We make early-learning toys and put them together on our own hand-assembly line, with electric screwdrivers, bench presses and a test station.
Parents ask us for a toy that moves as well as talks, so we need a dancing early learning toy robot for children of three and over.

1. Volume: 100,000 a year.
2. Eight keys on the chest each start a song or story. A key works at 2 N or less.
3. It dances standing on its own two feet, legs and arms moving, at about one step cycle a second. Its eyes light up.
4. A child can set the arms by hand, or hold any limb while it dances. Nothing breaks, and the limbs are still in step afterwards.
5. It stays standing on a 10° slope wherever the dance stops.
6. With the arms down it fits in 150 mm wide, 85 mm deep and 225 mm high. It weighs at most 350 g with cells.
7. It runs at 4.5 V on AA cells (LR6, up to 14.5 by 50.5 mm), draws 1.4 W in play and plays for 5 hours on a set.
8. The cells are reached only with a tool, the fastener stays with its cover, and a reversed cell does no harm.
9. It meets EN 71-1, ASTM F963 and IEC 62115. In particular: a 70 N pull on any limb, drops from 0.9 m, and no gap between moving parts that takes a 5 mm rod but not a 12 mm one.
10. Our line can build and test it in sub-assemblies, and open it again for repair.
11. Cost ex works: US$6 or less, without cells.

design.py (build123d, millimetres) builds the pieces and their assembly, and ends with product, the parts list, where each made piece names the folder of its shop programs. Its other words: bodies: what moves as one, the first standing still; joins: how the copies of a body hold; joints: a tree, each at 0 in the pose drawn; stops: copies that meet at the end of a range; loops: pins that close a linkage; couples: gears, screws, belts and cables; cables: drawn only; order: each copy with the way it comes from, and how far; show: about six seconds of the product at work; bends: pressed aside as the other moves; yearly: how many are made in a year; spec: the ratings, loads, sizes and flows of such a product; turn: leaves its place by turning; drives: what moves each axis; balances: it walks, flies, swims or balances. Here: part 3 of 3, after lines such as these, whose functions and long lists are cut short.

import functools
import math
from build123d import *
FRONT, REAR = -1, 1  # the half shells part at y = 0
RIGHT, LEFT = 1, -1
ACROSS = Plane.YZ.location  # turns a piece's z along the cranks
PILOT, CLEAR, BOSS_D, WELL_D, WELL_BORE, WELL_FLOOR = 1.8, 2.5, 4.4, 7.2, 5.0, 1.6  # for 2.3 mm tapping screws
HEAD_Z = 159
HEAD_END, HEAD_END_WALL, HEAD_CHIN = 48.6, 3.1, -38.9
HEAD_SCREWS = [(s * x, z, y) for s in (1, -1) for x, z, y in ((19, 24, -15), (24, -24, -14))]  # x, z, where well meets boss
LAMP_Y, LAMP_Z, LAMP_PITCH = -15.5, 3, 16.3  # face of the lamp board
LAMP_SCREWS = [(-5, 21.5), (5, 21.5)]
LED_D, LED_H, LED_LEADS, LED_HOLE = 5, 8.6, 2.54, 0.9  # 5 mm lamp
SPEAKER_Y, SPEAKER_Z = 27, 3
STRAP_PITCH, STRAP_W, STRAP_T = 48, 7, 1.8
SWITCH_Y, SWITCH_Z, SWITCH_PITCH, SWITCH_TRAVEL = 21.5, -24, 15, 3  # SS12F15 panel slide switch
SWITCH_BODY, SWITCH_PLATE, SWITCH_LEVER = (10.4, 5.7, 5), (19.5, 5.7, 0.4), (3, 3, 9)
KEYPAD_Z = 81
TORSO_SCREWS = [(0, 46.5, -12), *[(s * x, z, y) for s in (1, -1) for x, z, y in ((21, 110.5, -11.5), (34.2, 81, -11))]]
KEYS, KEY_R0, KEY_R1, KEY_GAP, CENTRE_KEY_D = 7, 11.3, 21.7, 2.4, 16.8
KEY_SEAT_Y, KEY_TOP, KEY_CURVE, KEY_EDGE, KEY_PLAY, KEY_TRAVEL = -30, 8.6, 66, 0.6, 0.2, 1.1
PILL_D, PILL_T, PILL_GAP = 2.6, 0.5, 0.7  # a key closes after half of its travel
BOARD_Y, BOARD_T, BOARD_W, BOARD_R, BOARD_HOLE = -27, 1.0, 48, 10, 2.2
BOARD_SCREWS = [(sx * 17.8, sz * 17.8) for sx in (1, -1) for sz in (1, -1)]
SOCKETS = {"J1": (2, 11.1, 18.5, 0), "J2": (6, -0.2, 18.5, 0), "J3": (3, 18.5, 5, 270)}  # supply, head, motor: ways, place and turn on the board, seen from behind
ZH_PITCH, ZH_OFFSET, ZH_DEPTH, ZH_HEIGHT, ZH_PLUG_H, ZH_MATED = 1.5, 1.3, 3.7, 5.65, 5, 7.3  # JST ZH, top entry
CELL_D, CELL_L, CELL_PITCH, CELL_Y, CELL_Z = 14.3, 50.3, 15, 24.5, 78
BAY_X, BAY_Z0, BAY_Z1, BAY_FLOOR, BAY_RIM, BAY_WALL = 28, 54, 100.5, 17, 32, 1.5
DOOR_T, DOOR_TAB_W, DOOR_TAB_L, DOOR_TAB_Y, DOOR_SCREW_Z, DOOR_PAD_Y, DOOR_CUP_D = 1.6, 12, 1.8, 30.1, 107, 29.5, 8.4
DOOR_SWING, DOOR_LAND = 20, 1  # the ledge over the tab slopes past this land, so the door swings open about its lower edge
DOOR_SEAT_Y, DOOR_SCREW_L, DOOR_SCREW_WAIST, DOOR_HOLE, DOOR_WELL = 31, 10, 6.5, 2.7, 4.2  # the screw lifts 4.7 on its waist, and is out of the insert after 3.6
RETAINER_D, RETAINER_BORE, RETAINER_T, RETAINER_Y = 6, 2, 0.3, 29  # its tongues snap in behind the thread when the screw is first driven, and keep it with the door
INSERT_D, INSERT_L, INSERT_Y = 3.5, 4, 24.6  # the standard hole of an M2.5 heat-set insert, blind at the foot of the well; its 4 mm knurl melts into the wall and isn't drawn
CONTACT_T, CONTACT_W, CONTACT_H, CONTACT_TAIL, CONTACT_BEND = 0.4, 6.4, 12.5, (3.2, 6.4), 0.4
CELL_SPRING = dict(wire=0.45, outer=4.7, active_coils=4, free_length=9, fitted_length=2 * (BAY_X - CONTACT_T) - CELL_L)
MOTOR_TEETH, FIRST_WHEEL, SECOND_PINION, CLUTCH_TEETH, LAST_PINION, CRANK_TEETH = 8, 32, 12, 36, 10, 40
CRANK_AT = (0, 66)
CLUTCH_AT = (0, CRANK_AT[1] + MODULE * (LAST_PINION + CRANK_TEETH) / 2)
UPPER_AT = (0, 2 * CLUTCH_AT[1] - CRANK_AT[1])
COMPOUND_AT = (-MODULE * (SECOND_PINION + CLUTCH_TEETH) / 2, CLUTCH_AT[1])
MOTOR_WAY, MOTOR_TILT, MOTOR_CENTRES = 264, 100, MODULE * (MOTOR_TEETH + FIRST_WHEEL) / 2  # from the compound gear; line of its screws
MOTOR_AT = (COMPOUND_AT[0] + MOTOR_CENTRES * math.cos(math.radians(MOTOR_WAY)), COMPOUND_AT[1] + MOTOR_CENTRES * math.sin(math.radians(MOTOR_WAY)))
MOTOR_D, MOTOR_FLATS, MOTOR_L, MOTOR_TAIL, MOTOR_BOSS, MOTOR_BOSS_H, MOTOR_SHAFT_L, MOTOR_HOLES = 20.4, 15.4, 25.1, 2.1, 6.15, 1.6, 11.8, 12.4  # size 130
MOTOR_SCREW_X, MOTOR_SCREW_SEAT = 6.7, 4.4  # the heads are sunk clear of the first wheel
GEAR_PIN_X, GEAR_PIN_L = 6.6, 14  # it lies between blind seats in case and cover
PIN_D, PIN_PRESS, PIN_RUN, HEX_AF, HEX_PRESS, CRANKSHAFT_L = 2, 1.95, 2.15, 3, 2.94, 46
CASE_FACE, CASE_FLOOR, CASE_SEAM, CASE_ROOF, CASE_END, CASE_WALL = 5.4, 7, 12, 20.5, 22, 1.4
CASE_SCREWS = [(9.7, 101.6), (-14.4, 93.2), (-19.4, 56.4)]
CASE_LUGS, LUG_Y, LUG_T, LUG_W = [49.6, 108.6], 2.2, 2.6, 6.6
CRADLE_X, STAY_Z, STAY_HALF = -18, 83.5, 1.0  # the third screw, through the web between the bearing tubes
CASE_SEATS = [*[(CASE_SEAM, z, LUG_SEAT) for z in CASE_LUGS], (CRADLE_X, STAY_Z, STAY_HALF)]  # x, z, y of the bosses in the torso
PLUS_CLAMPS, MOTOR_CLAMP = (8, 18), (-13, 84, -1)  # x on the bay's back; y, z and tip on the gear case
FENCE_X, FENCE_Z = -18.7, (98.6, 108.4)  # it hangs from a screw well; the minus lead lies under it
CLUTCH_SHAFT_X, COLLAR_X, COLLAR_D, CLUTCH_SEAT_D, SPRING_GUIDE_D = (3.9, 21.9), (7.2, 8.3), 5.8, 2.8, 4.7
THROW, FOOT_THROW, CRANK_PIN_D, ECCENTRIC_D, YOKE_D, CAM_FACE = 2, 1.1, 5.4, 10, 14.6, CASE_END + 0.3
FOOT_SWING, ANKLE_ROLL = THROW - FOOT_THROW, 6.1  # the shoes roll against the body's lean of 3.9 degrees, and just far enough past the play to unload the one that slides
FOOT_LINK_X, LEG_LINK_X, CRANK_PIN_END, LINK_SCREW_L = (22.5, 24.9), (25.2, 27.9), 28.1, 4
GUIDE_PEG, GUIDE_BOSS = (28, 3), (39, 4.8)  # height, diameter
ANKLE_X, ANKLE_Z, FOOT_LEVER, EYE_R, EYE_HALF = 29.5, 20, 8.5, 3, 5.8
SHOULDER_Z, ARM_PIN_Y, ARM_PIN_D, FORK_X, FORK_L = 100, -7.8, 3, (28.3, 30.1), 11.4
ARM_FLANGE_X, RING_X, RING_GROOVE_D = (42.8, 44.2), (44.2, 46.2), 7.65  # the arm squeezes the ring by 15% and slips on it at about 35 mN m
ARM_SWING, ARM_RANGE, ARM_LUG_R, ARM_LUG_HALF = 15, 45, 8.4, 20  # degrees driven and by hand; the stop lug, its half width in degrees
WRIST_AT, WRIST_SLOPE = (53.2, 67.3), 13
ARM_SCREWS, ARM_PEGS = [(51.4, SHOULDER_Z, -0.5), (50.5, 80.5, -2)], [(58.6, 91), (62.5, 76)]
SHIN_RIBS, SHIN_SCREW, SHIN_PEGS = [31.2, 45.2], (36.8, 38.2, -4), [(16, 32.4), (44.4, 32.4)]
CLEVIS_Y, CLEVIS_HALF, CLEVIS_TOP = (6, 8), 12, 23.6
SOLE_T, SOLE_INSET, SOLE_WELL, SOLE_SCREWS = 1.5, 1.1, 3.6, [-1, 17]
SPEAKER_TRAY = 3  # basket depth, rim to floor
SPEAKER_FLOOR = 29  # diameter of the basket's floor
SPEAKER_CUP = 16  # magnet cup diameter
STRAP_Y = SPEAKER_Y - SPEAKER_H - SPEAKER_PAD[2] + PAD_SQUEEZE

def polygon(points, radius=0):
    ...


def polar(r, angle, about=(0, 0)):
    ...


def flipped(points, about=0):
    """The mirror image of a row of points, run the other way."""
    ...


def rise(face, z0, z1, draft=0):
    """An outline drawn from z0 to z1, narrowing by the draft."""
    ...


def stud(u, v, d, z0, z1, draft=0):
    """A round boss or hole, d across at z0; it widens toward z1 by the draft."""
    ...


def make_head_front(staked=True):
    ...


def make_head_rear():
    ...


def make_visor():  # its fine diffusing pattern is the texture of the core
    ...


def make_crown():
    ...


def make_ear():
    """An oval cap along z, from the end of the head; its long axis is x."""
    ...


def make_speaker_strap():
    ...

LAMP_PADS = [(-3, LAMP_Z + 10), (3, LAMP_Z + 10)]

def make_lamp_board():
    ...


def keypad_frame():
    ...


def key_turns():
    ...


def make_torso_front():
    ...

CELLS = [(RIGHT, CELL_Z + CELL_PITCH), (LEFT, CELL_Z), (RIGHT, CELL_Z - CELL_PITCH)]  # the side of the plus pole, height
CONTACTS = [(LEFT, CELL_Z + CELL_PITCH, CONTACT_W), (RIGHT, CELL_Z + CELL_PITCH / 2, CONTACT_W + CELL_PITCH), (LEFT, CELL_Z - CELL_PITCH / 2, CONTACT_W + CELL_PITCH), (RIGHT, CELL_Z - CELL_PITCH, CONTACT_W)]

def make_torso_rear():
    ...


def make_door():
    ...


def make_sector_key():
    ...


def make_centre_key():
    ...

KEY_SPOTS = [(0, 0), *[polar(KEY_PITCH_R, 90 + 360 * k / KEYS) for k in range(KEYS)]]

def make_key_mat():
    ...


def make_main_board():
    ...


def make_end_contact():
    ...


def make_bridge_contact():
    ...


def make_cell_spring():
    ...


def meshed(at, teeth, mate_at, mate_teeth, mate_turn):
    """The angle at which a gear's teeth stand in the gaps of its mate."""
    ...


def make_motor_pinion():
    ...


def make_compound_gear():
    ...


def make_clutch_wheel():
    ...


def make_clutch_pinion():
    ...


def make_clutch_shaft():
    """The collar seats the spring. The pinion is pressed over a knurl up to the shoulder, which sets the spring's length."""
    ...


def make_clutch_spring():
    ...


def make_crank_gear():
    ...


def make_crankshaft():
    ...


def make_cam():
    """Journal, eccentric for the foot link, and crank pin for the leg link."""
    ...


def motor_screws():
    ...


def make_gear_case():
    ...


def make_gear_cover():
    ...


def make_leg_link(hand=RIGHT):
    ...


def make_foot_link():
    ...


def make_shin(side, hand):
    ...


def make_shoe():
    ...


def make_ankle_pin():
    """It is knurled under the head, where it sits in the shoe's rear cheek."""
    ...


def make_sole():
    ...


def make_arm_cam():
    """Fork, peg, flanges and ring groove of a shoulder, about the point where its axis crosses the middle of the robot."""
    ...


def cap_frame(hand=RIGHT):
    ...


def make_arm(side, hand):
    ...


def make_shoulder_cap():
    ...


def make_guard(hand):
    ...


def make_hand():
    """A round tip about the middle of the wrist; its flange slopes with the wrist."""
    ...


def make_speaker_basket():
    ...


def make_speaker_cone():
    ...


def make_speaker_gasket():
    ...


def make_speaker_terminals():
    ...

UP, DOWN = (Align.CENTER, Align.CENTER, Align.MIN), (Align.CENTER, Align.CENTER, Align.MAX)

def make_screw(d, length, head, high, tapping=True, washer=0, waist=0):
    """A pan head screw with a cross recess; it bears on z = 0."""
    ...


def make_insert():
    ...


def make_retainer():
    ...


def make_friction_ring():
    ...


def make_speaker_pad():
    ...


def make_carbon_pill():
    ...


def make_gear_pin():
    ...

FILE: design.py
def make_cell():
    with BuildPart() as cell:
        Cylinder(CELL_D / 2, CELL_L - 1.2, align=UP)
        fillet(cell.edges().filter_by(GeomType.CIRCLE), 0.5)
        Cylinder(2.55, CELL_L, align=UP)
    return cell.part


def make_led():
    with BuildPart() as led:
        Cylinder(LED_D / 2, LED_H, align=UP)
        fillet(led.edges().sort_by(Axis.Z)[-1], LED_D / 2 - 0.1)
        Cylinder(LED_D / 2 + 0.4, 1, align=UP)
        with GridLocations(LED_LEADS, 0, 2, 1):
            Box(0.5, 0.5, 4, align=DOWN)
    return led.part


def make_motor():
    with BuildPart() as motor:
        Cylinder(MOTOR_D / 2, MOTOR_L, align=DOWN)
        Box(MOTOR_D + 1, MOTOR_FLATS, MOTOR_L, align=DOWN, mode=Mode.INTERSECT)
        fillet(motor.faces().sort_by(Axis.Z)[-1].edges(), 0.8)
        add(stud(0, 0, MOTOR_BOSS, -MOTOR_L - MOTOR_TAIL, MOTOR_BOSS_H))
        with Locations((-8, 1.7, -MOTOR_L), (8, -1.7, -MOTOR_L)):  # terminals
            Box(0.4, 1.8, MOTOR_TAIL, align=DOWN)
        add([stud(s * MOTOR_HOLES / 2, 0, 2, 0, -3.2) for s in (1, -1)] + [stud(0, 0, PIN_D + 0.04, MOTOR_BOSS_H, -MOTOR_L)], mode=Mode.SUBTRACT)
    return motor.part


def make_motor_shaft():
    with BuildPart() as shaft:
        add(stud(0, 0, PIN_D, 0.1 - MOTOR_L, MOTOR_SHAFT_L))
        chamfer(shaft.edges().group_by(Axis.Z)[-1], 0.2)
    return shaft.part


def plug_plan(ways, grip=0):
    """The key on one side lets the plug in one way round only."""
    half = (ways + 1) * ZH_PITCH / 2 + grip
    side = [(half, -1.2 - grip), (half, 1), (0.6, 1), (0.6, 1.4)]
    return Pos(0, ZH_OFFSET) * polygon(side + flipped(side))


def make_socket(ways):
    with BuildPart() as socket:
        with Locations((0, ZH_OFFSET)):
            Box((ways + 2) * ZH_PITCH, ZH_DEPTH, ZH_HEIGHT, align=UP)
        add(rise(plug_plan(ways), ZH_MATED - ZH_PLUG_H, ZH_MATED), mode=Mode.SUBTRACT)
    return socket.part


def make_plug(ways):
    with BuildPart() as plug:
        add(rise(plug_plan(ways, 0.02), ZH_MATED - ZH_PLUG_H, ZH_MATED))
        with Locations((0, ZH_OFFSET, ZH_MATED)), GridLocations(ZH_PITCH, 0, ways, 1):
            Box(1.05, 1.2, 2, align=DOWN, mode=Mode.SUBTRACT)
    return plug.part


def make_switch():
    with BuildPart() as switch:
        Box(*SWITCH_PLATE, align=DOWN)
        Box(*SWITCH_BODY, align=DOWN)
        with GridLocations(SWITCH_PITCH, 0, 2, 1):
            Cylinder(1.1, 2, mode=Mode.SUBTRACT)
        Box(SWITCH_LEVER[0] + SWITCH_TRAVEL, SWITCH_LEVER[1] + 0.2, 2, align=DOWN, mode=Mode.SUBTRACT)
        with Locations(*[(x, 0, -SWITCH_BODY[2]) for x in (-3, 0, 3)]):  # solder tags
            Box(0.4, 1.6, 3, align=DOWN)
    return switch.part


def make_switch_lever():
    with BuildPart() as lever:  # at "on"
        with Locations((-SWITCH_TRAVEL / 2, 0, -1.95)):
            Box(*SWITCH_LEVER[:2], SWITCH_LEVER[2] + 1.95, align=UP)
    return lever.part


# Places

HEAD = Pos(0, 0, HEAD_Z)
HANDS = {"right": RIGHT, "left": LEFT}
CLUTCH_TURN = meshed(CLUTCH_AT, LAST_PINION, CRANK_AT, CRANK_TEETH, 0)
COMPOUND_TURN = meshed(COMPOUND_AT, SECOND_PINION, CLUTCH_AT, CLUTCH_TEETH, CLUTCH_TURN)
MOTOR_TURN = meshed(MOTOR_AT, MOTOR_TEETH, COMPOUND_AT, FIRST_WHEEL, COMPOUND_TURN)


def facing(side, x, y, z):
    """A piece's z toward the front or the rear, its y up."""
    return Plane((x, y, z), x_dir=(-side, 0, 0), z_dir=(0, side, 0)).location


def on_axle(at, x=0, turn=0):
    return ACROSS * Pos(*at, x) * Rot(0, 0, turn)


def on_board(reference):
    ways, u, v, turn = SOCKETS[reference]
    return facing(REAR, 0, BOARD_Y, KEYPAD_Z) * Pos(u, v, BOARD_T) * Rot(0, 0, turn)


def opposite(hand):
    """The left cam, foot link and hand are the right ones turned about."""
    return Rot(0, 0, 0 if hand == RIGHT else 180)


def stride(hand):
    """The cranks stand level, so one leg is ahead and the other behind."""
    return Pos(0, -hand * THROW, 0)


if __name__ == "__main__":
    sides = (RIGHT, LEFT)
    screw_6, screw_8, screw_16 = [make_screw(2.3, length, 4.4, 1.9) for length in (6, 8, 16)]
    board_screw, link_screw = make_screw(2, 5, 3.8, 1.6), make_screw(2.3, LINK_SCREW_L, 4.2, 1.9, washer=7.5)
    motor_screw, door_screw = make_screw(2, 4, 4, 1.6, False), make_screw(2.5, DOOR_SCREW_L, 5, 2.1, False, waist=DOOR_SCREW_WAIST)
    ear, led, sector_key, cell, cell_spring = make_ear(), make_led(), make_sector_key(), make_cell(), make_cell_spring()
    end_contact, bridge_contact, crank_gear, crankshaft, cam = make_end_contact(), make_bridge_contact(), make_crank_gear(), make_crankshaft(), make_cam()
    foot_link, shoe, sole, ankle_pin = make_foot_link(), make_shoe(), make_sole(), make_ankle_pin()
    arm_cam, friction_ring, shoulder_cap, hand_tip, pill = make_arm_cam(), make_friction_ring(), make_shoulder_cap(), make_hand(), make_carbon_pill()
    speaker, switch = HEAD * facing(REAR, 0, SPEAKER_Y, SPEAKER_Z), HEAD * facing(REAR, 0, SWITCH_Y, SWITCH_Z)
    motor = on_axle(MOTOR_AT, CASE_FACE, MOTOR_TILT)
    contacts = [Plane((h * BAY_X, BAY_FLOOR, z), x_dir=(0, 0, h), z_dir=(-h, 0, 0)).location for h, z, w in CONTACTS]
    minus_end = BAY_X - CONTACT_T - CELL_SPRING["fitted_length"]
    assembly = Compound(children=[
        Pos() * make_torso_rear(),  # Torso rear-1
        Pos() * make_torso_front(),  # Torso front-1
        *[facing(REAR, x, y + WELL_FLOOR, z) * screw_8 for x, z, y in TORSO_SCREWS],  # Torso screw
        *[keypad_frame() * turn * sector_key for turn in key_turns()],  # Sector key
        keypad_frame() * make_centre_key(),  # Centre key-1
        facing(FRONT, 0, BOARD_Y, KEYPAD_Z) * make_key_mat(),  # Key mat-1
        *[facing(FRONT, u, BOARD_Y - PILL_GAP, KEYPAD_Z + v) * pill for u, v in KEY_SPOTS],  # Carbon pill
        facing(REAR, 0, BOARD_Y, KEYPAD_Z) * make_main_board(),  # Main board-1
        *[facing(REAR, x, BOARD_Y + BOARD_T, KEYPAD_Z + z) * board_screw for x, z in BOARD_SCREWS],  # Board screw
        on_board("J1") * make_socket(SOCKETS["J1"][0]),  # Supply socket-1
        on_board("J2") * make_socket(SOCKETS["J2"][0]),  # Head socket-1
        on_board("J3") * make_socket(SOCKETS["J3"][0]),  # Motor socket-1
        on_board("J1") * make_plug(SOCKETS["J1"][0]),  # Supply plug-1
        on_board("J2") * make_plug(SOCKETS["J2"][0]),  # Head plug-1
        on_board("J3") * make_plug(SOCKETS["J3"][0]),  # Motor plug-1
        *[place * end_contact for place in (contacts[0], contacts[3])],  # End contact
        *[place * bridge_contact for place in contacts[1:3]],  # Bridge contact
        *[Pos(-h * (BAY_X - CONTACT_T), CELL_Y, z) * Rot(0, 90 * h, 0) * cell_spring for h, z in CELLS],  # Cell spring
        *[Pos(-h * minus_end, CELL_Y, z) * Rot(0, 90 * h, 0) * cell for h, z in CELLS],  # Cell
        Pos() * make_door(),  # Battery door-1
        facing(REAR, 0, DOOR_SEAT_Y, DOOR_SCREW_Z) * door_screw,  # Door screw-1
        facing(REAR, 0, RETAINER_Y, DOOR_SCREW_Z) * make_retainer(),  # Screw retainer-1
        facing(REAR, 0, INSERT_Y, DOOR_SCREW_Z) * make_insert(),  # Door insert-1
        HEAD * make_head_front(),  # Head front-1
        HEAD * make_head_rear(),  # Head rear-1
        *[HEAD * facing(REAR, x, y + WELL_FLOOR, z) * screw_8 for x, z, y in HEAD_SCREWS],  # Head screw
        HEAD * make_visor(),  # Visor-1
        HEAD * make_crown(),  # Crown cap-1
        *[HEAD * Pos(h * HEAD_END, 0, 0) * Rot(0, 90 * h, 0) * ear for h in sides],  # Ear cap
        HEAD * facing(FRONT, 0, LAMP_Y + BOARD_T, 0) * make_lamp_board(),  # Lamp board-1
        *[HEAD * facing(FRONT, k * LAMP_PITCH, LAMP_Y, LAMP_Z) * led for k in (-1, 0, 1)],  # LED
        *[HEAD * facing(REAR, x, LAMP_Y + BOARD_T, z) * board_screw for x, z in LAMP_SCREWS],  # Lamp board screw
        speaker * make_speaker_basket(),  # Speaker basket-1
        speaker * make_speaker_cone(),  # Speaker cone-1
        speaker * make_speaker_gasket(),  # Speaker gasket-1
        speaker * make_speaker_terminals(),  # Speaker terminals-1
        HEAD * facing(FRONT, 0, STRAP_Y, SPEAKER_Z) * make_speaker_strap(),  # Speaker strap-1
        HEAD * facing(REAR, 0, STRAP_Y, SPEAKER_Z) * make_speaker_pad(),  # Speaker pad-1
        *[HEAD * facing(FRONT, h * STRAP_PITCH / 2, STRAP_Y - STRAP_T, SPEAKER_Z) * screw_8 for h in sides],  # Strap screw
        switch * make_switch(),  # Power switch-1
        switch * make_switch_lever(),  # Switch lever-1
        *[HEAD * facing(FRONT, h * SWITCH_PITCH / 2, SWITCH_Y - SWITCH_PLATE[2], SWITCH_Z) * board_screw for h in sides],  # Switch screw
        ACROSS * make_gear_case(),  # Gear case-1
        ACROSS * make_gear_cover(),  # Gear cover-1
        *[on_axle(at, CASE_END) * screw_16 for at in CASE_SCREWS],  # Case screw
        *[facing(FRONT, x, y - thick, z) * screw_8 for (x, z, y), thick in zip(CASE_SEATS, (LUG_T, LUG_T, 2 * STAY_HALF))],  # Lug screw
        motor * make_motor(),  # Motor-1
        motor * make_motor_shaft(),  # Motor shaft-1

        *[on_axle(at, MOTOR_SCREW_X) * motor_screw for at in motor_screws()],  # Motor screw
        on_axle(MOTOR_AT, 0, MOTOR_TURN) * make_motor_pinion(),  # Motor pinion-1
        on_axle(COMPOUND_AT, 0, COMPOUND_TURN) * make_compound_gear(),  # Compound gear-1
        on_axle(COMPOUND_AT, GEAR_PIN_X) * make_gear_pin(),  # Gear pin-1
        on_axle(CLUTCH_AT) * make_clutch_shaft(),  # Clutch shaft-1
        on_axle(CLUTCH_AT, COLLAR_X[1]) * make_clutch_spring(),  # Clutch spring-1
        on_axle(CLUTCH_AT, 0, CLUTCH_TURN) * make_clutch_wheel(),  # Clutch wheel-1
        on_axle(CLUTCH_AT, 0, CLUTCH_TURN) * make_clutch_pinion(),  # Clutch pinion-1
        *[on_axle(at) * crank_gear for at in (CRANK_AT, UPPER_AT)],  # Crank gear
        *[on_axle(at) * crankshaft for at in (CRANK_AT, UPPER_AT)],  # Crankshaft
        *[opposite(h) * on_axle(at) * cam for at in (CRANK_AT, UPPER_AT) for h in sides],  # Cam
        *[opposite(h) * stride(RIGHT) * on_axle(CRANK_AT, CRANK_PIN_END) * link_screw for h in sides],  # Crank screw
        stride(RIGHT) * ACROSS * make_leg_link(RIGHT),  # Right leg link-1
        stride(LEFT) * ACROSS * make_leg_link(LEFT),  # Left leg link-1
        *[stride(h) * opposite(h) * ACROSS * foot_link for h in sides],  # Foot link
        *[stride(h) * opposite(h) * on_axle((0, GUIDE_BOSS[0]), FOOT_LINK_X[0] - 0.2) * Rot(180, 0, 0) * link_screw for h in sides],  # Guide screw
        stride(RIGHT) * make_shin(FRONT, RIGHT),  # Right shin front-1
        stride(RIGHT) * make_shin(REAR, RIGHT),  # Right shin rear-1
        stride(LEFT) * make_shin(FRONT, LEFT),  # Left shin front-1
        stride(LEFT) * make_shin(REAR, LEFT),  # Left shin rear-1
        *[stride(h) * facing(REAR, h * SHIN_SCREW[0], SHIN_SCREW[2] + WELL_FLOOR, SHIN_SCREW[1]) * screw_8 for h in sides],  # Shin screw
        *[stride(h) * Pos(h * ANKLE_X, 0, 0) * shoe for h in sides],  # Shoe
        *[stride(h) * Pos(h * ANKLE_X, 0, 0) * sole for h in sides],  # Sole
        *[stride(h) * Pos(h * ANKLE_X, y, SOLE_WELL - 1.3) * Rot(180, 0, 0) * screw_6 for h in sides for y in SOLE_SCREWS],  # Sole screw
        *[stride(h) * facing(REAR, h * x, CLEVIS_Y[1], ANKLE_Z) * ankle_pin for h in sides for x in (ANKLE_X, ANKLE_X - FOOT_LEVER)],  # Ankle pin
        *[Pos(0, 0, SHOULDER_Z) * Rot(0, 90 - 90 * h, 0) * arm_cam for h in sides],  # Arm cam
        *[on_axle((0, SHOULDER_Z), h * sum(RING_X) / 2) * friction_ring for h in sides],  # Friction ring
        Pos() * make_arm(FRONT, RIGHT),  # Right arm front-1
        Pos() * make_arm(REAR, RIGHT),  # Right arm rear-1
        Pos() * make_arm(FRONT, LEFT),  # Left arm front-1
        Pos() * make_arm(REAR, LEFT),  # Left arm rear-1
        *[facing(REAR, h * x, y + WELL_FLOOR, z) * screw_8 for h in sides for x, z, y in ARM_SCREWS],  # Arm screw
        *[cap_frame(h) * shoulder_cap for h in sides],  # Shoulder cap
        Pos() * make_guard(RIGHT),  # Right guard-1
        Pos() * make_guard(LEFT),  # Left guard-1
        *[opposite(h) * Pos(WRIST_AT[0], 0, WRIST_AT[1]) * hand_tip for h in sides],  # Hand
    ])


# The product

WHITE, BLACK, BLUE, LENS, NATURAL = "#f4f4f7 plastic", "black plastic", "#0c74c4 plastic", "#0a52d4 plastic", "#ece8dc plastic"  # the lenses are clear blue and let the light through
X, Y, Z, NX, NY, NZ = [1, 0, 0], [0, 1, 0], [0, 0, 1], [-1, 0, 0], [0, -1, 0], [0, 0, -1]
MOTOR = "brushed DC motor 130 with plain 2 mm shaft, 6 V winding: at 4.5 V 2900 rpm and 0.59 mN m, stall 3.2 mN m at 0.35 A"
SPEAKER = "small loudspeaker 36 x 5.5, 8 ohm, 0.5 W"
SWITCH = "panel slide switch SS12F15 SPDT, 0.5 A 50 V, lever 9"
RATIO = FIRST_WHEEL / MOTOR_TEETH * CLUTCH_TEETH / SECOND_PINION * CRANK_TEETH / LAST_PINION


def made(material, finish, *names, **more):
    return {name: {"folder": name.lower().replace(" ", "_"), "material": material, "finish": finish, **more} for name in names}


def bought(what, *names, **more):
    return {name: {"bought": what, **more} for name in names}


def thread(male, d, pitch, start, end):
    return {"male": male, "d": d, "pitch": pitch, "from": start, "to": end}


def copies(name, *numbers):
    return [f"{name}-{n}" for n in (numbers if len(numbers) > 1 else range(1, numbers[0] + 1))]


def put(what, way=None, travel=30):
    return {"put": [what] if isinstance(what, str) else what, **({"from": way, "travel": travel} if way else {})}


def group(name, *steps):
    return {"group": name, "steps": list(steps)}


def hinge(name, on, at, axis=X, **more):
    return {"name": name, "type": "hinge", "on": on, "moves": name, "at": list(at), "axis": axis, **more}


def wire(colour, *points):
    """A 0.9 mm stranded lead through the points: crimped in a plug, soldered to a tag."""
    ways = [(Vector(b) - Vector(p)).normalized() + (Vector(p) - Vector(a)).normalized() for a, p, b in zip(points, points[1:], points[2:])]
    ways = [Vector(points[1]) - Vector(points[0]), *ways, Vector(points[-1]) - Vector(points[-2])]
    return {"d": 0.9, "finish": colour + " plastic", "through": [["torso", [round(v, 2) for v in p], [round(v, 2) for v in way.normalized()]] for p, way in zip(points, ways)]}


def from_plug(reference, way):
    """The crimp of one way of a plug, and the place where its lead has come clear."""
    along = (way - (SOCKETS[reference][0] + 1) / 2) * ZH_PITCH
    return [tuple((on_board(reference) * Pos(along, ZH_OFFSET, ZH_MATED + out)).position) for out in (-1.5, 0.6)]


def up_the_neck(way, *onward):
    """A head lead: from its plug through a loop that lets the torso open, up the neck, and on."""
    crimp, clear = from_plug("J2", way)
    loop = [(-6, 99), (6, 98), (10.6, 102.5), (6, 106.8), (-4, 105.5), (-8.8, 109.7), (-4.6, 114.6), (-1, 121), (-0.5, 126)]
    return [crimp, clear, *[(clear[0], y, z) for y, z in loop], *onward]


def motor_tag(s):
    y, z = polar(8.2, MOTOR_TILT - 12 + 180 * (s < 0), MOTOR_AT)
    return CASE_FACE - MOTOR_L - 1.1, y - 1.3, z


def motor_lead(way, depth, *onward):
    """A motor lead: from its plug through a loop, into the clamp on the gear case, and along the can."""
    crimp, clear = from_plug("J3", way)
    (y, z, tip), high = MOTOR_CLAMP, clear[2]
    loop = [(-16, -13.5, high + 1), (-12, -11, high + 6), (-6, -14, high + 8), (-1, -11, high + 6.5), (tip + depth, -7, high + 3), (tip + depth, -7.8, z + 1)]
    return [crimp, clear, *loop, *[(tip + depth, y + along, z) for along in (1.4, -1.4)], *onward]


PLUGS = {"Supply": "J1", "Head": "J2", "Motor": "J3"}
KEY_NAMES = {f"key {k + 1}": f"Sector key-{k + 1}" for k in range(KEYS)} | {"centre key": "Centre key-1"}
TAG_X, TAG_Y = BAY_X - 3.5, BAY_FLOOR - BAY_WALL - CONTACT_T - 0.45
SWITCH_TAG = (SWITCH_Y - SWITCH_BODY[2] - 3.2, HEAD_Z + SWITCH_Z)
SPEAKER_TAG = (SPEAKER_Y - SPEAKER_TRAY - 1.7, HEAD_Z + SPEAKER_Z - (SPEAKER_FLOOR + SPEAKER_CUP) / 4)
bodies = {"torso": ["Torso rear-1"], "switch": ["Switch lever-1"], "rotor": ["Motor shaft-1", "Motor pinion-1"], "compound gear": ["Compound gear-1"]}
bodies["clutch"] = [f"Clutch {n}-1" for n in ("shaft", "spring", "wheel", "pinion")]  # when a limb is held, the wheel lifts off the dogs and turns on alone
bodies["crank"] = ["Crankshaft-1", "Crank gear-1", "Cam-1", "Cam-2", *copies("Crank screw", 2)]
bodies["upper crank"] = ["Crankshaft-2", "Crank gear-2", "Cam-3", "Cam-4"]
bodies |= {body: [copy] for body, copy in KEY_NAMES.items()}
joints = [hinge(name, "torso", (CASE_SEAM, *at)) for name, at in (("crank", CRANK_AT), ("upper crank", UPPER_AT), ("clutch", CLUTCH_AT), ("compound gear", COMPOUND_AT), ("rotor", MOTOR_AT))]
joints += [{"name": "switch", "type": "slide", "on": "torso", "moves": "switch", "at": [0, SWITCH_Y, HEAD_Z + SWITCH_Z], "axis": NX, "range": [0, SWITCH_TRAVEL], "holds_by": ["Switch lever-1", "Power switch-1"]}]
joints += [{"name": name, "type": "slide", "on": "torso", "moves": name, "at": [u, KEY_SEAT_Y, KEYPAD_Z + v], "axis": Y, "range": [0, KEY_TRAVEL], "holds_by": ["Key mat-1", copy]} for (name, copy), (u, v) in zip(KEY_NAMES.items(), KEY_SPOTS[1:] + KEY_SPOTS[:1])]
joins = [["Visor-1", "Head front-1", "stake"], ["Speaker pad-1", "Speaker strap-1", "glue"], ["Motor pinion-1", "Motor shaft-1", "press"], ["Clutch pinion-1", "Clutch shaft-1", "press"]]
joins += [["Door insert-1", "Torso rear-1", "press"]]  # pressed in hot
joins += [["Key mat-1", copy, "overmould"] for copy in copies("Carbon pill", KEYS + 1)] + [[copy, "Lamp board-1", "solder"] for copy in copies("LED", 3)]
joins += [[copy, "Torso rear-1", "stake"] for copy in copies("End contact", 2) + copies("Bridge contact", 2)]  # their tails are bent over
joins += [[spring, plate, "solder"] for spring, plate in zip(copies("Cell spring", 3), ("End contact-1", "Bridge contact-1", "Bridge contact-2"))]
joins += [[copy, f"Crankshaft-{k}", "press"] for k in (1, 2) for copy in (f"Crank gear-{k}", f"Cam-{2 * k - 1}", f"Cam-{2 * k}")]  # the hexagon drives them; case and links keep them on
joins += [join for name in PLUGS for join in ([f"{name} socket-1", "Main board-1", "solder"], [f"{name} plug-1", f"{name} socket-1", "press"])]  # the plugs hold by friction and pull out by hand
loops, arm_stops, limb_steps = [], [], []
for k, (side_name, h) in enumerate(HANDS.items(), 1):
    Side, y, link_x = side_name.title(), -h * THROW, h * sum(LEG_LINK_X) / 2
    leg, link, ankle, fork, arm = [f"{side_name} {body}" for body in ("hip", "foot link", "ankle", "arm cam", "shoulder")]
    pins, sole_screws, arm_screws = [copies(name, 2 * k - 1, 2 * k) for name in ("Ankle pin", "Sole screw", "Arm screw")]
    bodies[leg] = [f"{Side} leg link-1", f"{Side} shin front-1", f"{Side} shin rear-1", f"Shin screw-{k}", f"Guide screw-{k}"]
    bodies[link] = [f"Foot link-{k}"]
    bodies[ankle] = [f"Shoe-{k}", f"Sole-{k}", *pins, *sole_screws]
    bodies[fork] = [f"Arm cam-{k}", f"Friction ring-{k}"]
    bodies[arm] = [f"{Side} arm front-1", f"{Side} arm rear-1", f"{Side} guard-1", f"Shoulder cap-{k}", f"Hand-{k}", *arm_screws]
    joints += [
        hinge(leg, "crank", (link_x, y, CRANK_AT[1])),
        {"name": link, "type": "slide", "on": leg, "moves": link, "at": [h * FOOT_LINK_X[1], y, GUIDE_BOSS[0]], "axis": Z, "range": [-FOOT_SWING, FOOT_SWING]},
        hinge(ankle, leg, (h * ANKLE_X, y, ANKLE_Z), Y, range=[-ANKLE_ROLL, ANKLE_ROLL]),
        hinge(fork, "torso", (h * FORK_X[1], 0, SHOULDER_Z), range=[-ARM_SWING, ARM_SWING]),
        hinge(arm, fork, (h * RING_X[0], 0, SHOULDER_Z), range=[-ARM_RANGE, ARM_RANGE], holds_by=[f"Friction ring-{k}", f"{Side} arm front-1"]),  # set by hand; its stops are on the torso
    ]
    arm_stops += [{"joint": arm, "at": at, "between": [f"{Side} arm {half}-1", f"Torso {half}-1"]} for at, half in ((ARM_RANGE, "front"), (-ARM_RANGE, "rear"))]
    loops += [
        {"between": [leg, "upper crank"], "type": "slot", "at": [link_x, y, UPPER_AT[1]], "axis": X, "along": Z},
        {"between": [link, "crank"], "type": "slot", "at": [h * sum(FOOT_LINK_X) / 2, -h * FOOT_THROW, CRANK_AT[1]], "axis": X, "along": Y},
        {"between": [link, ankle], "type": "slot", "at": [h * (ANKLE_X - FOOT_LEVER), y, ANKLE_Z], "axis": Y, "along": X},
        {"between": [fork, leg], "type": "slot", "at": [h * sum(FORK_X) / 2, y + ARM_PIN_Y, SHOULDER_Z], "axis": X, "along": Y},
    ]
    joins += [[pin, f"Shoe-{k}", "press"] for pin in pins] + [[copy, f"{Side} arm front-1", "glue"] for copy in (f"Shoulder cap-{k}", f"{Side} guard-1")]
    limb_steps += [
        group(f"{side_name} peg", put(f"Arm cam-{k}"), put(f"Friction ring-{k}", [h, 0, 0], 10)),
        group(f"{side_name} arm", put(f"{Side} arm front-1"), put(f"@{side_name} peg", Y), put(f"Hand-{k}", Y), put(f"{Side} arm rear-1", Y), put(arm_screws, Y), put([f"Shoulder cap-{k}", f"{Side} guard-1"], NY)),
        group(f"{side_name} links", put(f"{Side} leg link-1"), put(f"Foot link-{k}", [-h, 0, 0]), put(f"Guide screw-{k}", [-h, 0, 0])),
        group(f"{side_name} leg", put(f"Shoe-{k}"), put(f"Sole-{k}", NZ), put(sole_screws, NZ), put(f"@{side_name} links", Z), put(pins, Y, 40), put(f"{Side} shin rear-1", Y, 50), put(f"{Side} shin front-1", NY, 60), put(f"Shin screw-{k}", Y)),
    ]

product = {
    "name": "Dancing early-learning toy robot",
    "yearly": 100000,
    "pieces": {
        **made("ABS", WHITE, "Torso front", "Torso rear", "Battery door", "Head rear", "Speaker strap", *[f"{s} {limb} {half}" for s in ("Right", "Left") for limb in ("arm", "shin") for half in ("front", "rear")]),
        **made("ABS", WHITE, "Head front", set=True),
        **made("ABS", BLACK, "Shoe", "Sole", "Shoulder cap", "Right guard", "Left guard"),
        **made("ABS", BLUE, "Sector key", "Centre key"),
        **made("PC", LENS, "Visor", "Crown cap", "Ear cap", "Hand"),
        **made("ABS", NATURAL, "Gear case", "Gear cover"),
        **made("PA6-GF30", NATURAL, "Right leg link", "Left leg link", "Foot link"),
        **made("acetal (POM)", NATURAL, "Motor pinion", "Clutch wheel", "Crank gear", "Cam", "Arm cam"),
        **made("PA6", NATURAL, "Compound gear", "Clutch pinion"),
        **made("silicone", "light grey rubber", "Key mat"),
        **made("FR4", "green", "Main board", "Lamp board"),
        **made("steel DC01", "nickel", "End contact", "Bridge contact", set=True),
        **made("spring steel", "nickel", "Cell spring"),
        **made("spring steel", "steel", "Clutch spring"),
        **made("free-cutting steel 11SMnPb30", "steel", "Crankshaft"),
        **made("cold-heading steel C10C", "zinc steel", "Ankle pin", "Clutch shaft"),
        **bought("TAPPING 2.3x6", "Sole screw"),
        **bought("TAPPING 2.3x8", "Torso screw", "Head screw", "Strap screw", "Lug screw", "Shin screw", "Arm screw"),
        **bought("TAPPING 2.3x16", "Case screw"),
        **bought("TAPPING 2x5", "Board screw", "Lamp board screw", "Switch screw"),
        **bought("washer-head tapping screw 2.3 x 4, washer 7.5", "Crank screw", "Guide screw", material="steel", finish="zinc steel", grams=0.4, threads=[thread(True, 2.3, -1, [0, 0, 0], [0, 0, -LINK_SCREW_L])]),
        **bought("captive pan head screw M2.5 x 10, waist 1.9 x 6.5", "Door screw", material="steel", finish="zinc steel", grams=0.5, threads=[thread(True, 2.5, 0.45, [0, 0, -DOOR_SCREW_WAIST], [0, 0, -DOOR_SCREW_L])]),
        **bought("push-on retaining washer for M2.5 captive screws, 6 x 2 x 0.3, holds 50 N", "Screw retainer", material="spring steel", finish="blackened steel", grams=0.05, flexible=True),
        **bought("ISO7045 M2x4", "Motor screw"),  # with a locking patch on the thread
        **bought("INSERT M2.5x4", "Door insert"),
        **bought("ORING 7.5x1.5", "Friction ring"),
        **bought("self-adhesive foam pad 12 x 6 x 2", "Speaker pad", material="foam", finish="black", grams=0.02),
        **bought("conductive carbon pill 2.6 x 0.5, under 100 ohm", "Carbon pill", material="silicone", finish="black rubber", grams=0.003),
        **bought("ISO2338 2x14", "Gear pin"),
        **bought("CELL AA", "Cell", grams=23),
        **bought("LED 5", "LED"),
        **{f"{name} {part}": {"bought": f"JST ZH {part} {SOCKETS[reference][0]} way, 1.5 mm pitch, 1 A", "material": "PA6", "finish": NATURAL, "grams": 0.15} for name, reference in PLUGS.items() for part in ("socket", "plug")},
        **bought(MOTOR, "Motor", material="steel", finish="zinc steel", grams=23, threads=[thread(False, 2, 0.4, [s * MOTOR_HOLES / 2, 0, 0], [s * MOTOR_HOLES / 2, 0, -3.2]) for s in (1, -1)]),
        **bought(MOTOR, "Motor shaft", material="steel", finish="steel", grams=1),
        **bought(SWITCH, "Power switch", material="steel", finish="zinc steel", grams=0.8),
        **bought(SWITCH, "Switch lever", material="acetal (POM)", finish=BLACK, grams=0.15),
        **bought(SPEAKER, "Speaker basket", material="zinc steel", finish="zinc steel", grams=8.5),
        **bought(SPEAKER, "Speaker cone", material="paper or polyester film", finish="black", grams=0.26, flexible=True),
        **bought(SPEAKER, "Speaker gasket", material="grey board", finish="grey", grams=0.15),
        **bought(SPEAKER, "Speaker terminals", material="epoxy board with solder pads", finish="green", grams=0.057),
    },
    "bodies": bodies,
    "joins": joins,
    "joints": joints,
    "loops": loops,
    "couples": [
        {"follows": "clutch", "drive": "crank", "ratio": -CRANK_TEETH / LAST_PINION, "between": ["Clutch pinion-1", "Crank gear-1"]},
        {"follows": "upper crank", "drive": "clutch", "ratio": -LAST_PINION / CRANK_TEETH, "between": ["Crank gear-2", "Clutch pinion-1"]},
        {"follows": "compound gear", "drive": "clutch", "ratio": -CLUTCH_TEETH / SECOND_PINION, "between": ["Compound gear-1", "Clutch wheel-1"]},
        {"follows": "rotor", "drive": "compound gear", "ratio": -FIRST_WHEEL / MOTOR_TEETH, "between": ["Motor pinion-1", "Compound gear-1"]},
    ],
    # 48 : 1 at 65%: 0.59 mN m and 2900 rpm at the motor give 18 mN m and 60 rpm. A step takes about 8 mN m, 13 at its hardest.
    # The clutch starts to lift at 30 and passes a dog at about 40; the motor would stall at 100 on fresh cells and at 80 on spent ones.
    "drives": [{"joint": "crank", "by": ["Motor-1", "Motor shaft-1"], "rated": round(0.00059 * RATIO * 0.65, 3), "peak": 0.04, "speed": 360}],
    "stops": [{"joint": name, "at": at, "between": [copy, other]} for name, copy in KEY_NAMES.items() for at, other in ((0, "Torso front-1"), (KEY_TRAVEL, "Main board-1"))]
    + [{"joint": "switch", "at": at, "between": ["Switch lever-1", "Power switch-1"]} for at in (0, SWITCH_TRAVEL)]
    + arm_stops,
    "bends": [["Key mat-1", copy] for copy in KEY_NAMES.values()],
    # One rail: 4.5 V from three AA cells; 0.3 A while it dances and plays, 0.65 A with the motor stalled; fuse F1 holds 0.75 A, the plugs bear 1 A.
    #   Cells' plus -> J1.1 -> Q4, which blocks cells put in backwards -> F1 -> J2.6 -> power switch (it stops everything) -> J2.5 -> the rail; cells' minus -> J1.2.
    #   Motor: transistor Q1 with flyback diode, by the pair on J3.   Speaker: transistor Q3, by ways 1 and 2 of J2.
    #   Lamp board: transistor Q2, by ways 3 and 4 of J2.   Keys: eight comb contacts on the main board, straight to the chip.
    # Each lead is soldered on before its piece is fitted, and has a loop of 30 to 45 mm inboard of the fence, so the plugs can be reached with the torso ajar.
    # A dab of hot glue holds it in each clamp and relieves its soldered end
    "cables": [
        wire("red", *from_plug("J1", 1), (-10.5, -11, 103), (-10.5, -5, 111), (-10.5, 3, 109.5), (-10, 6, 100), (-3, 10, 91), (-1, 10, 81), (-8, 10, 75), (-13.5, 11, 68), (-8, 13, 63.4), *[(x, TAG_Y, CELL_Z - CELL_PITCH) for x in (3, *PLUS_CLAMPS, TAG_X)]),
        wire("black", *from_plug("J1", 2), (-12, -6, 99), (-12.5, 2, 98), (-13, 6.4, 102.2), (-13.5, 2, 106.2), (-14, -4.5, 105.2), (-14.5, -9, 109.6), (-15, -4, 114.2), (-14.5, 8, 111),
             (-12, 13, 103.5), (-13, 14.4, 99.2), *[(x, TAG_Y, FENCE_Z[0] - 0.85) for x in (FENCE_X + 2, FENCE_X - 1.4)], (-23, TAG_Y, 96.4), (-TAG_X, TAG_Y, CELL_Z + CELL_PITCH)),
        *[wire("green", *up_the_neck(way, (x, 1, 141), (x, 13, 149.5), (x, *SPEAKER_TAG))) for way, x in ((1, 1.6), (2, -1.6))],
        *[wire(colour, *up_the_neck(way, (x, y, 141), (3 * u, y, 158), (2 * u, -3, 171), (u, LAMP_Y + BOARD_T + 0.3, HEAD_Z + v))) for colour, way, x, y, (u, v) in (("yellow", 3, -3, -1.5, LAMP_PADS[0]), ("white", 4, 0, -5, LAMP_PADS[1]))],
        wire("red", *up_the_neck(5, (-1.8, 4.5, 131), (2.4, 9, 134.3), (3, *SWITCH_TAG))),
        wire("red", *up_the_neck(6, (-4.4, 3.5, 133.5), (-1, 9, 135.5), (0, *SWITCH_TAG))),
        wire("orange", *motor_lead(1, 2.2, (-0.5, -18.6, 83), (-10, -19, 79.4), (-17.5, -19.6, 79), (-20.7, -19.4, 76), (-20.7, -19, 69), (-20.7, -17.8, 63), motor_tag(-1))),
        wire("blue", *motor_lead(3, 1.1, (-2, -17.6, 83.8), (-10, -16.8, 81.2), (-17.5, -14.8, 81), (-20.4, -14.1, 79.6), motor_tag(1))),
    ],
    "order": [
        group("lamps", put("Lamp board-1"), put(copies("LED", 3), NY)),
        group("face", put("Head front-1"), put("Visor-1", Y, 50), put("@lamps", Y), put(copies("Lamp board screw", 2), Y)),
        group("strap", put("Speaker strap-1"), put("Speaker pad-1", Y)),
        group("head", put("Head rear-1"), put([f"Speaker {n}-1" for n in ("basket", "cone", "gasket", "terminals")], NY, 50), put("@strap", NY, 50), put(copies("Strap screw", 2), NY, 50),
              put(["Power switch-1", "Switch lever-1"], NY, 50), put(copies("Switch screw", 2), NY, 50), put(["Crown cap-1", *copies("Ear cap", 2)], NY, 50), put("@face", NY, 50), put(copies("Head screw", 4), Y, 60)),
        *limb_steps,
        group("clutch set", put("Clutch shaft-1"), put("Clutch spring-1", X), put("Clutch wheel-1", X), put("Clutch pinion-1", X)),
        *[group(f"crank set {k}", put(f"Crankshaft-{k}"), put(f"Crank gear-{k}", X)) for k in (1, 2)],
        group("drive", put("Gear case-1"), put(["Motor-1", "Motor shaft-1"], NX), put(copies("Motor screw", 2), X), put(["Motor pinion-1", "Gear pin-1"], X), put("Compound gear-1", X), put("@clutch set", X),
              put("@crank set 1", X, 60), put("@crank set 2", X, 60), put("Gear cover-1", X), put(copies("Case screw", 3), X), put(copies("Cam", 1, 3), X), put(copies("Cam", 2, 4), NX),
              put("@right leg", X), put("Crank screw-1", X), put("@left leg", NX), put("Crank screw-2", NX)),
        group("board", put("Main board-1"), put([f"{name} socket-1" for name in PLUGS], Y)),
        group("mat", put("Key mat-1"), put(copies("Carbon pill", KEYS + 1), Y)),  # the pills lie in the mould and are cured in
        group("chest", put("Torso front-1"), put(list(KEY_NAMES.values()), Y, 50), put("@mat", Y), put("@board", Y), put(copies("Board screw", 4), Y)),
        *[group(f"contact {k}", put(plate), put(f"Cell spring-{k}", [h, 0, 0], 10)) for k, plate, h in ((1, "End contact-1", RIGHT), (2, "Bridge contact-1", LEFT), (3, "Bridge contact-2", RIGHT))],
        put("Torso rear-1"), put("Door insert-1", Y), *[put(what, Y) for what in ("@contact 1", "@contact 2", "@contact 3", "End contact-2")],
        put("@right arm", NY, 50), put("@left arm", NY, 50), put("@drive", NY, 60), put(copies("Lug screw", 3), NY, 50), put("@head", NY, 60),
        group("wired chest", put("@chest"), put([f"{name} plug-1" for name in PLUGS], Y)),  # by hand, with the chest lying open beside the back
        put("@wired chest", NY, 50), put(copies("Torso screw", 5), Y, 60),
        put(copies("Cell", 3), Y), put("Screw retainer-1", Y),
        {"put": ["Battery door-1"], "turn": {"at": [0, BAY_RIM, BAY_Z0 - BAY_WALL - 0.1], "axis": NX, "angle": DOOR_SWING}, "path": [[0, 0.7, 2], [0, 20, 0]]}, put("Door screw-1", Y),
    ],
    "show": [
        {"move": {"centre key": KEY_TRAVEL}, "seconds": 0.3},
        {"move": {"centre key": 0}, "light": True, "seconds": 0.3},
        {"move": {"crank": -720}, "seconds": 2.4, "steady": True},
        {"move": {"key 1": KEY_TRAVEL}, "seconds": 0.3},
        {"move": {"key 1": 0, "right shoulder": -25, "left shoulder": -25}, "seconds": 0.5},
        {"move": {"crank": -1440}, "seconds": 2.4, "steady": True},
    ],
    "balances": True,  # it shuffles about 5 mm forward a turn: the torso rides on its shoes and rocks from side to side, and it stands without power
    "spec": {"size": [135, None, 200], "grams": 364, "volts": 4.5, "watts": 1.4, "run_hours": 5},
}
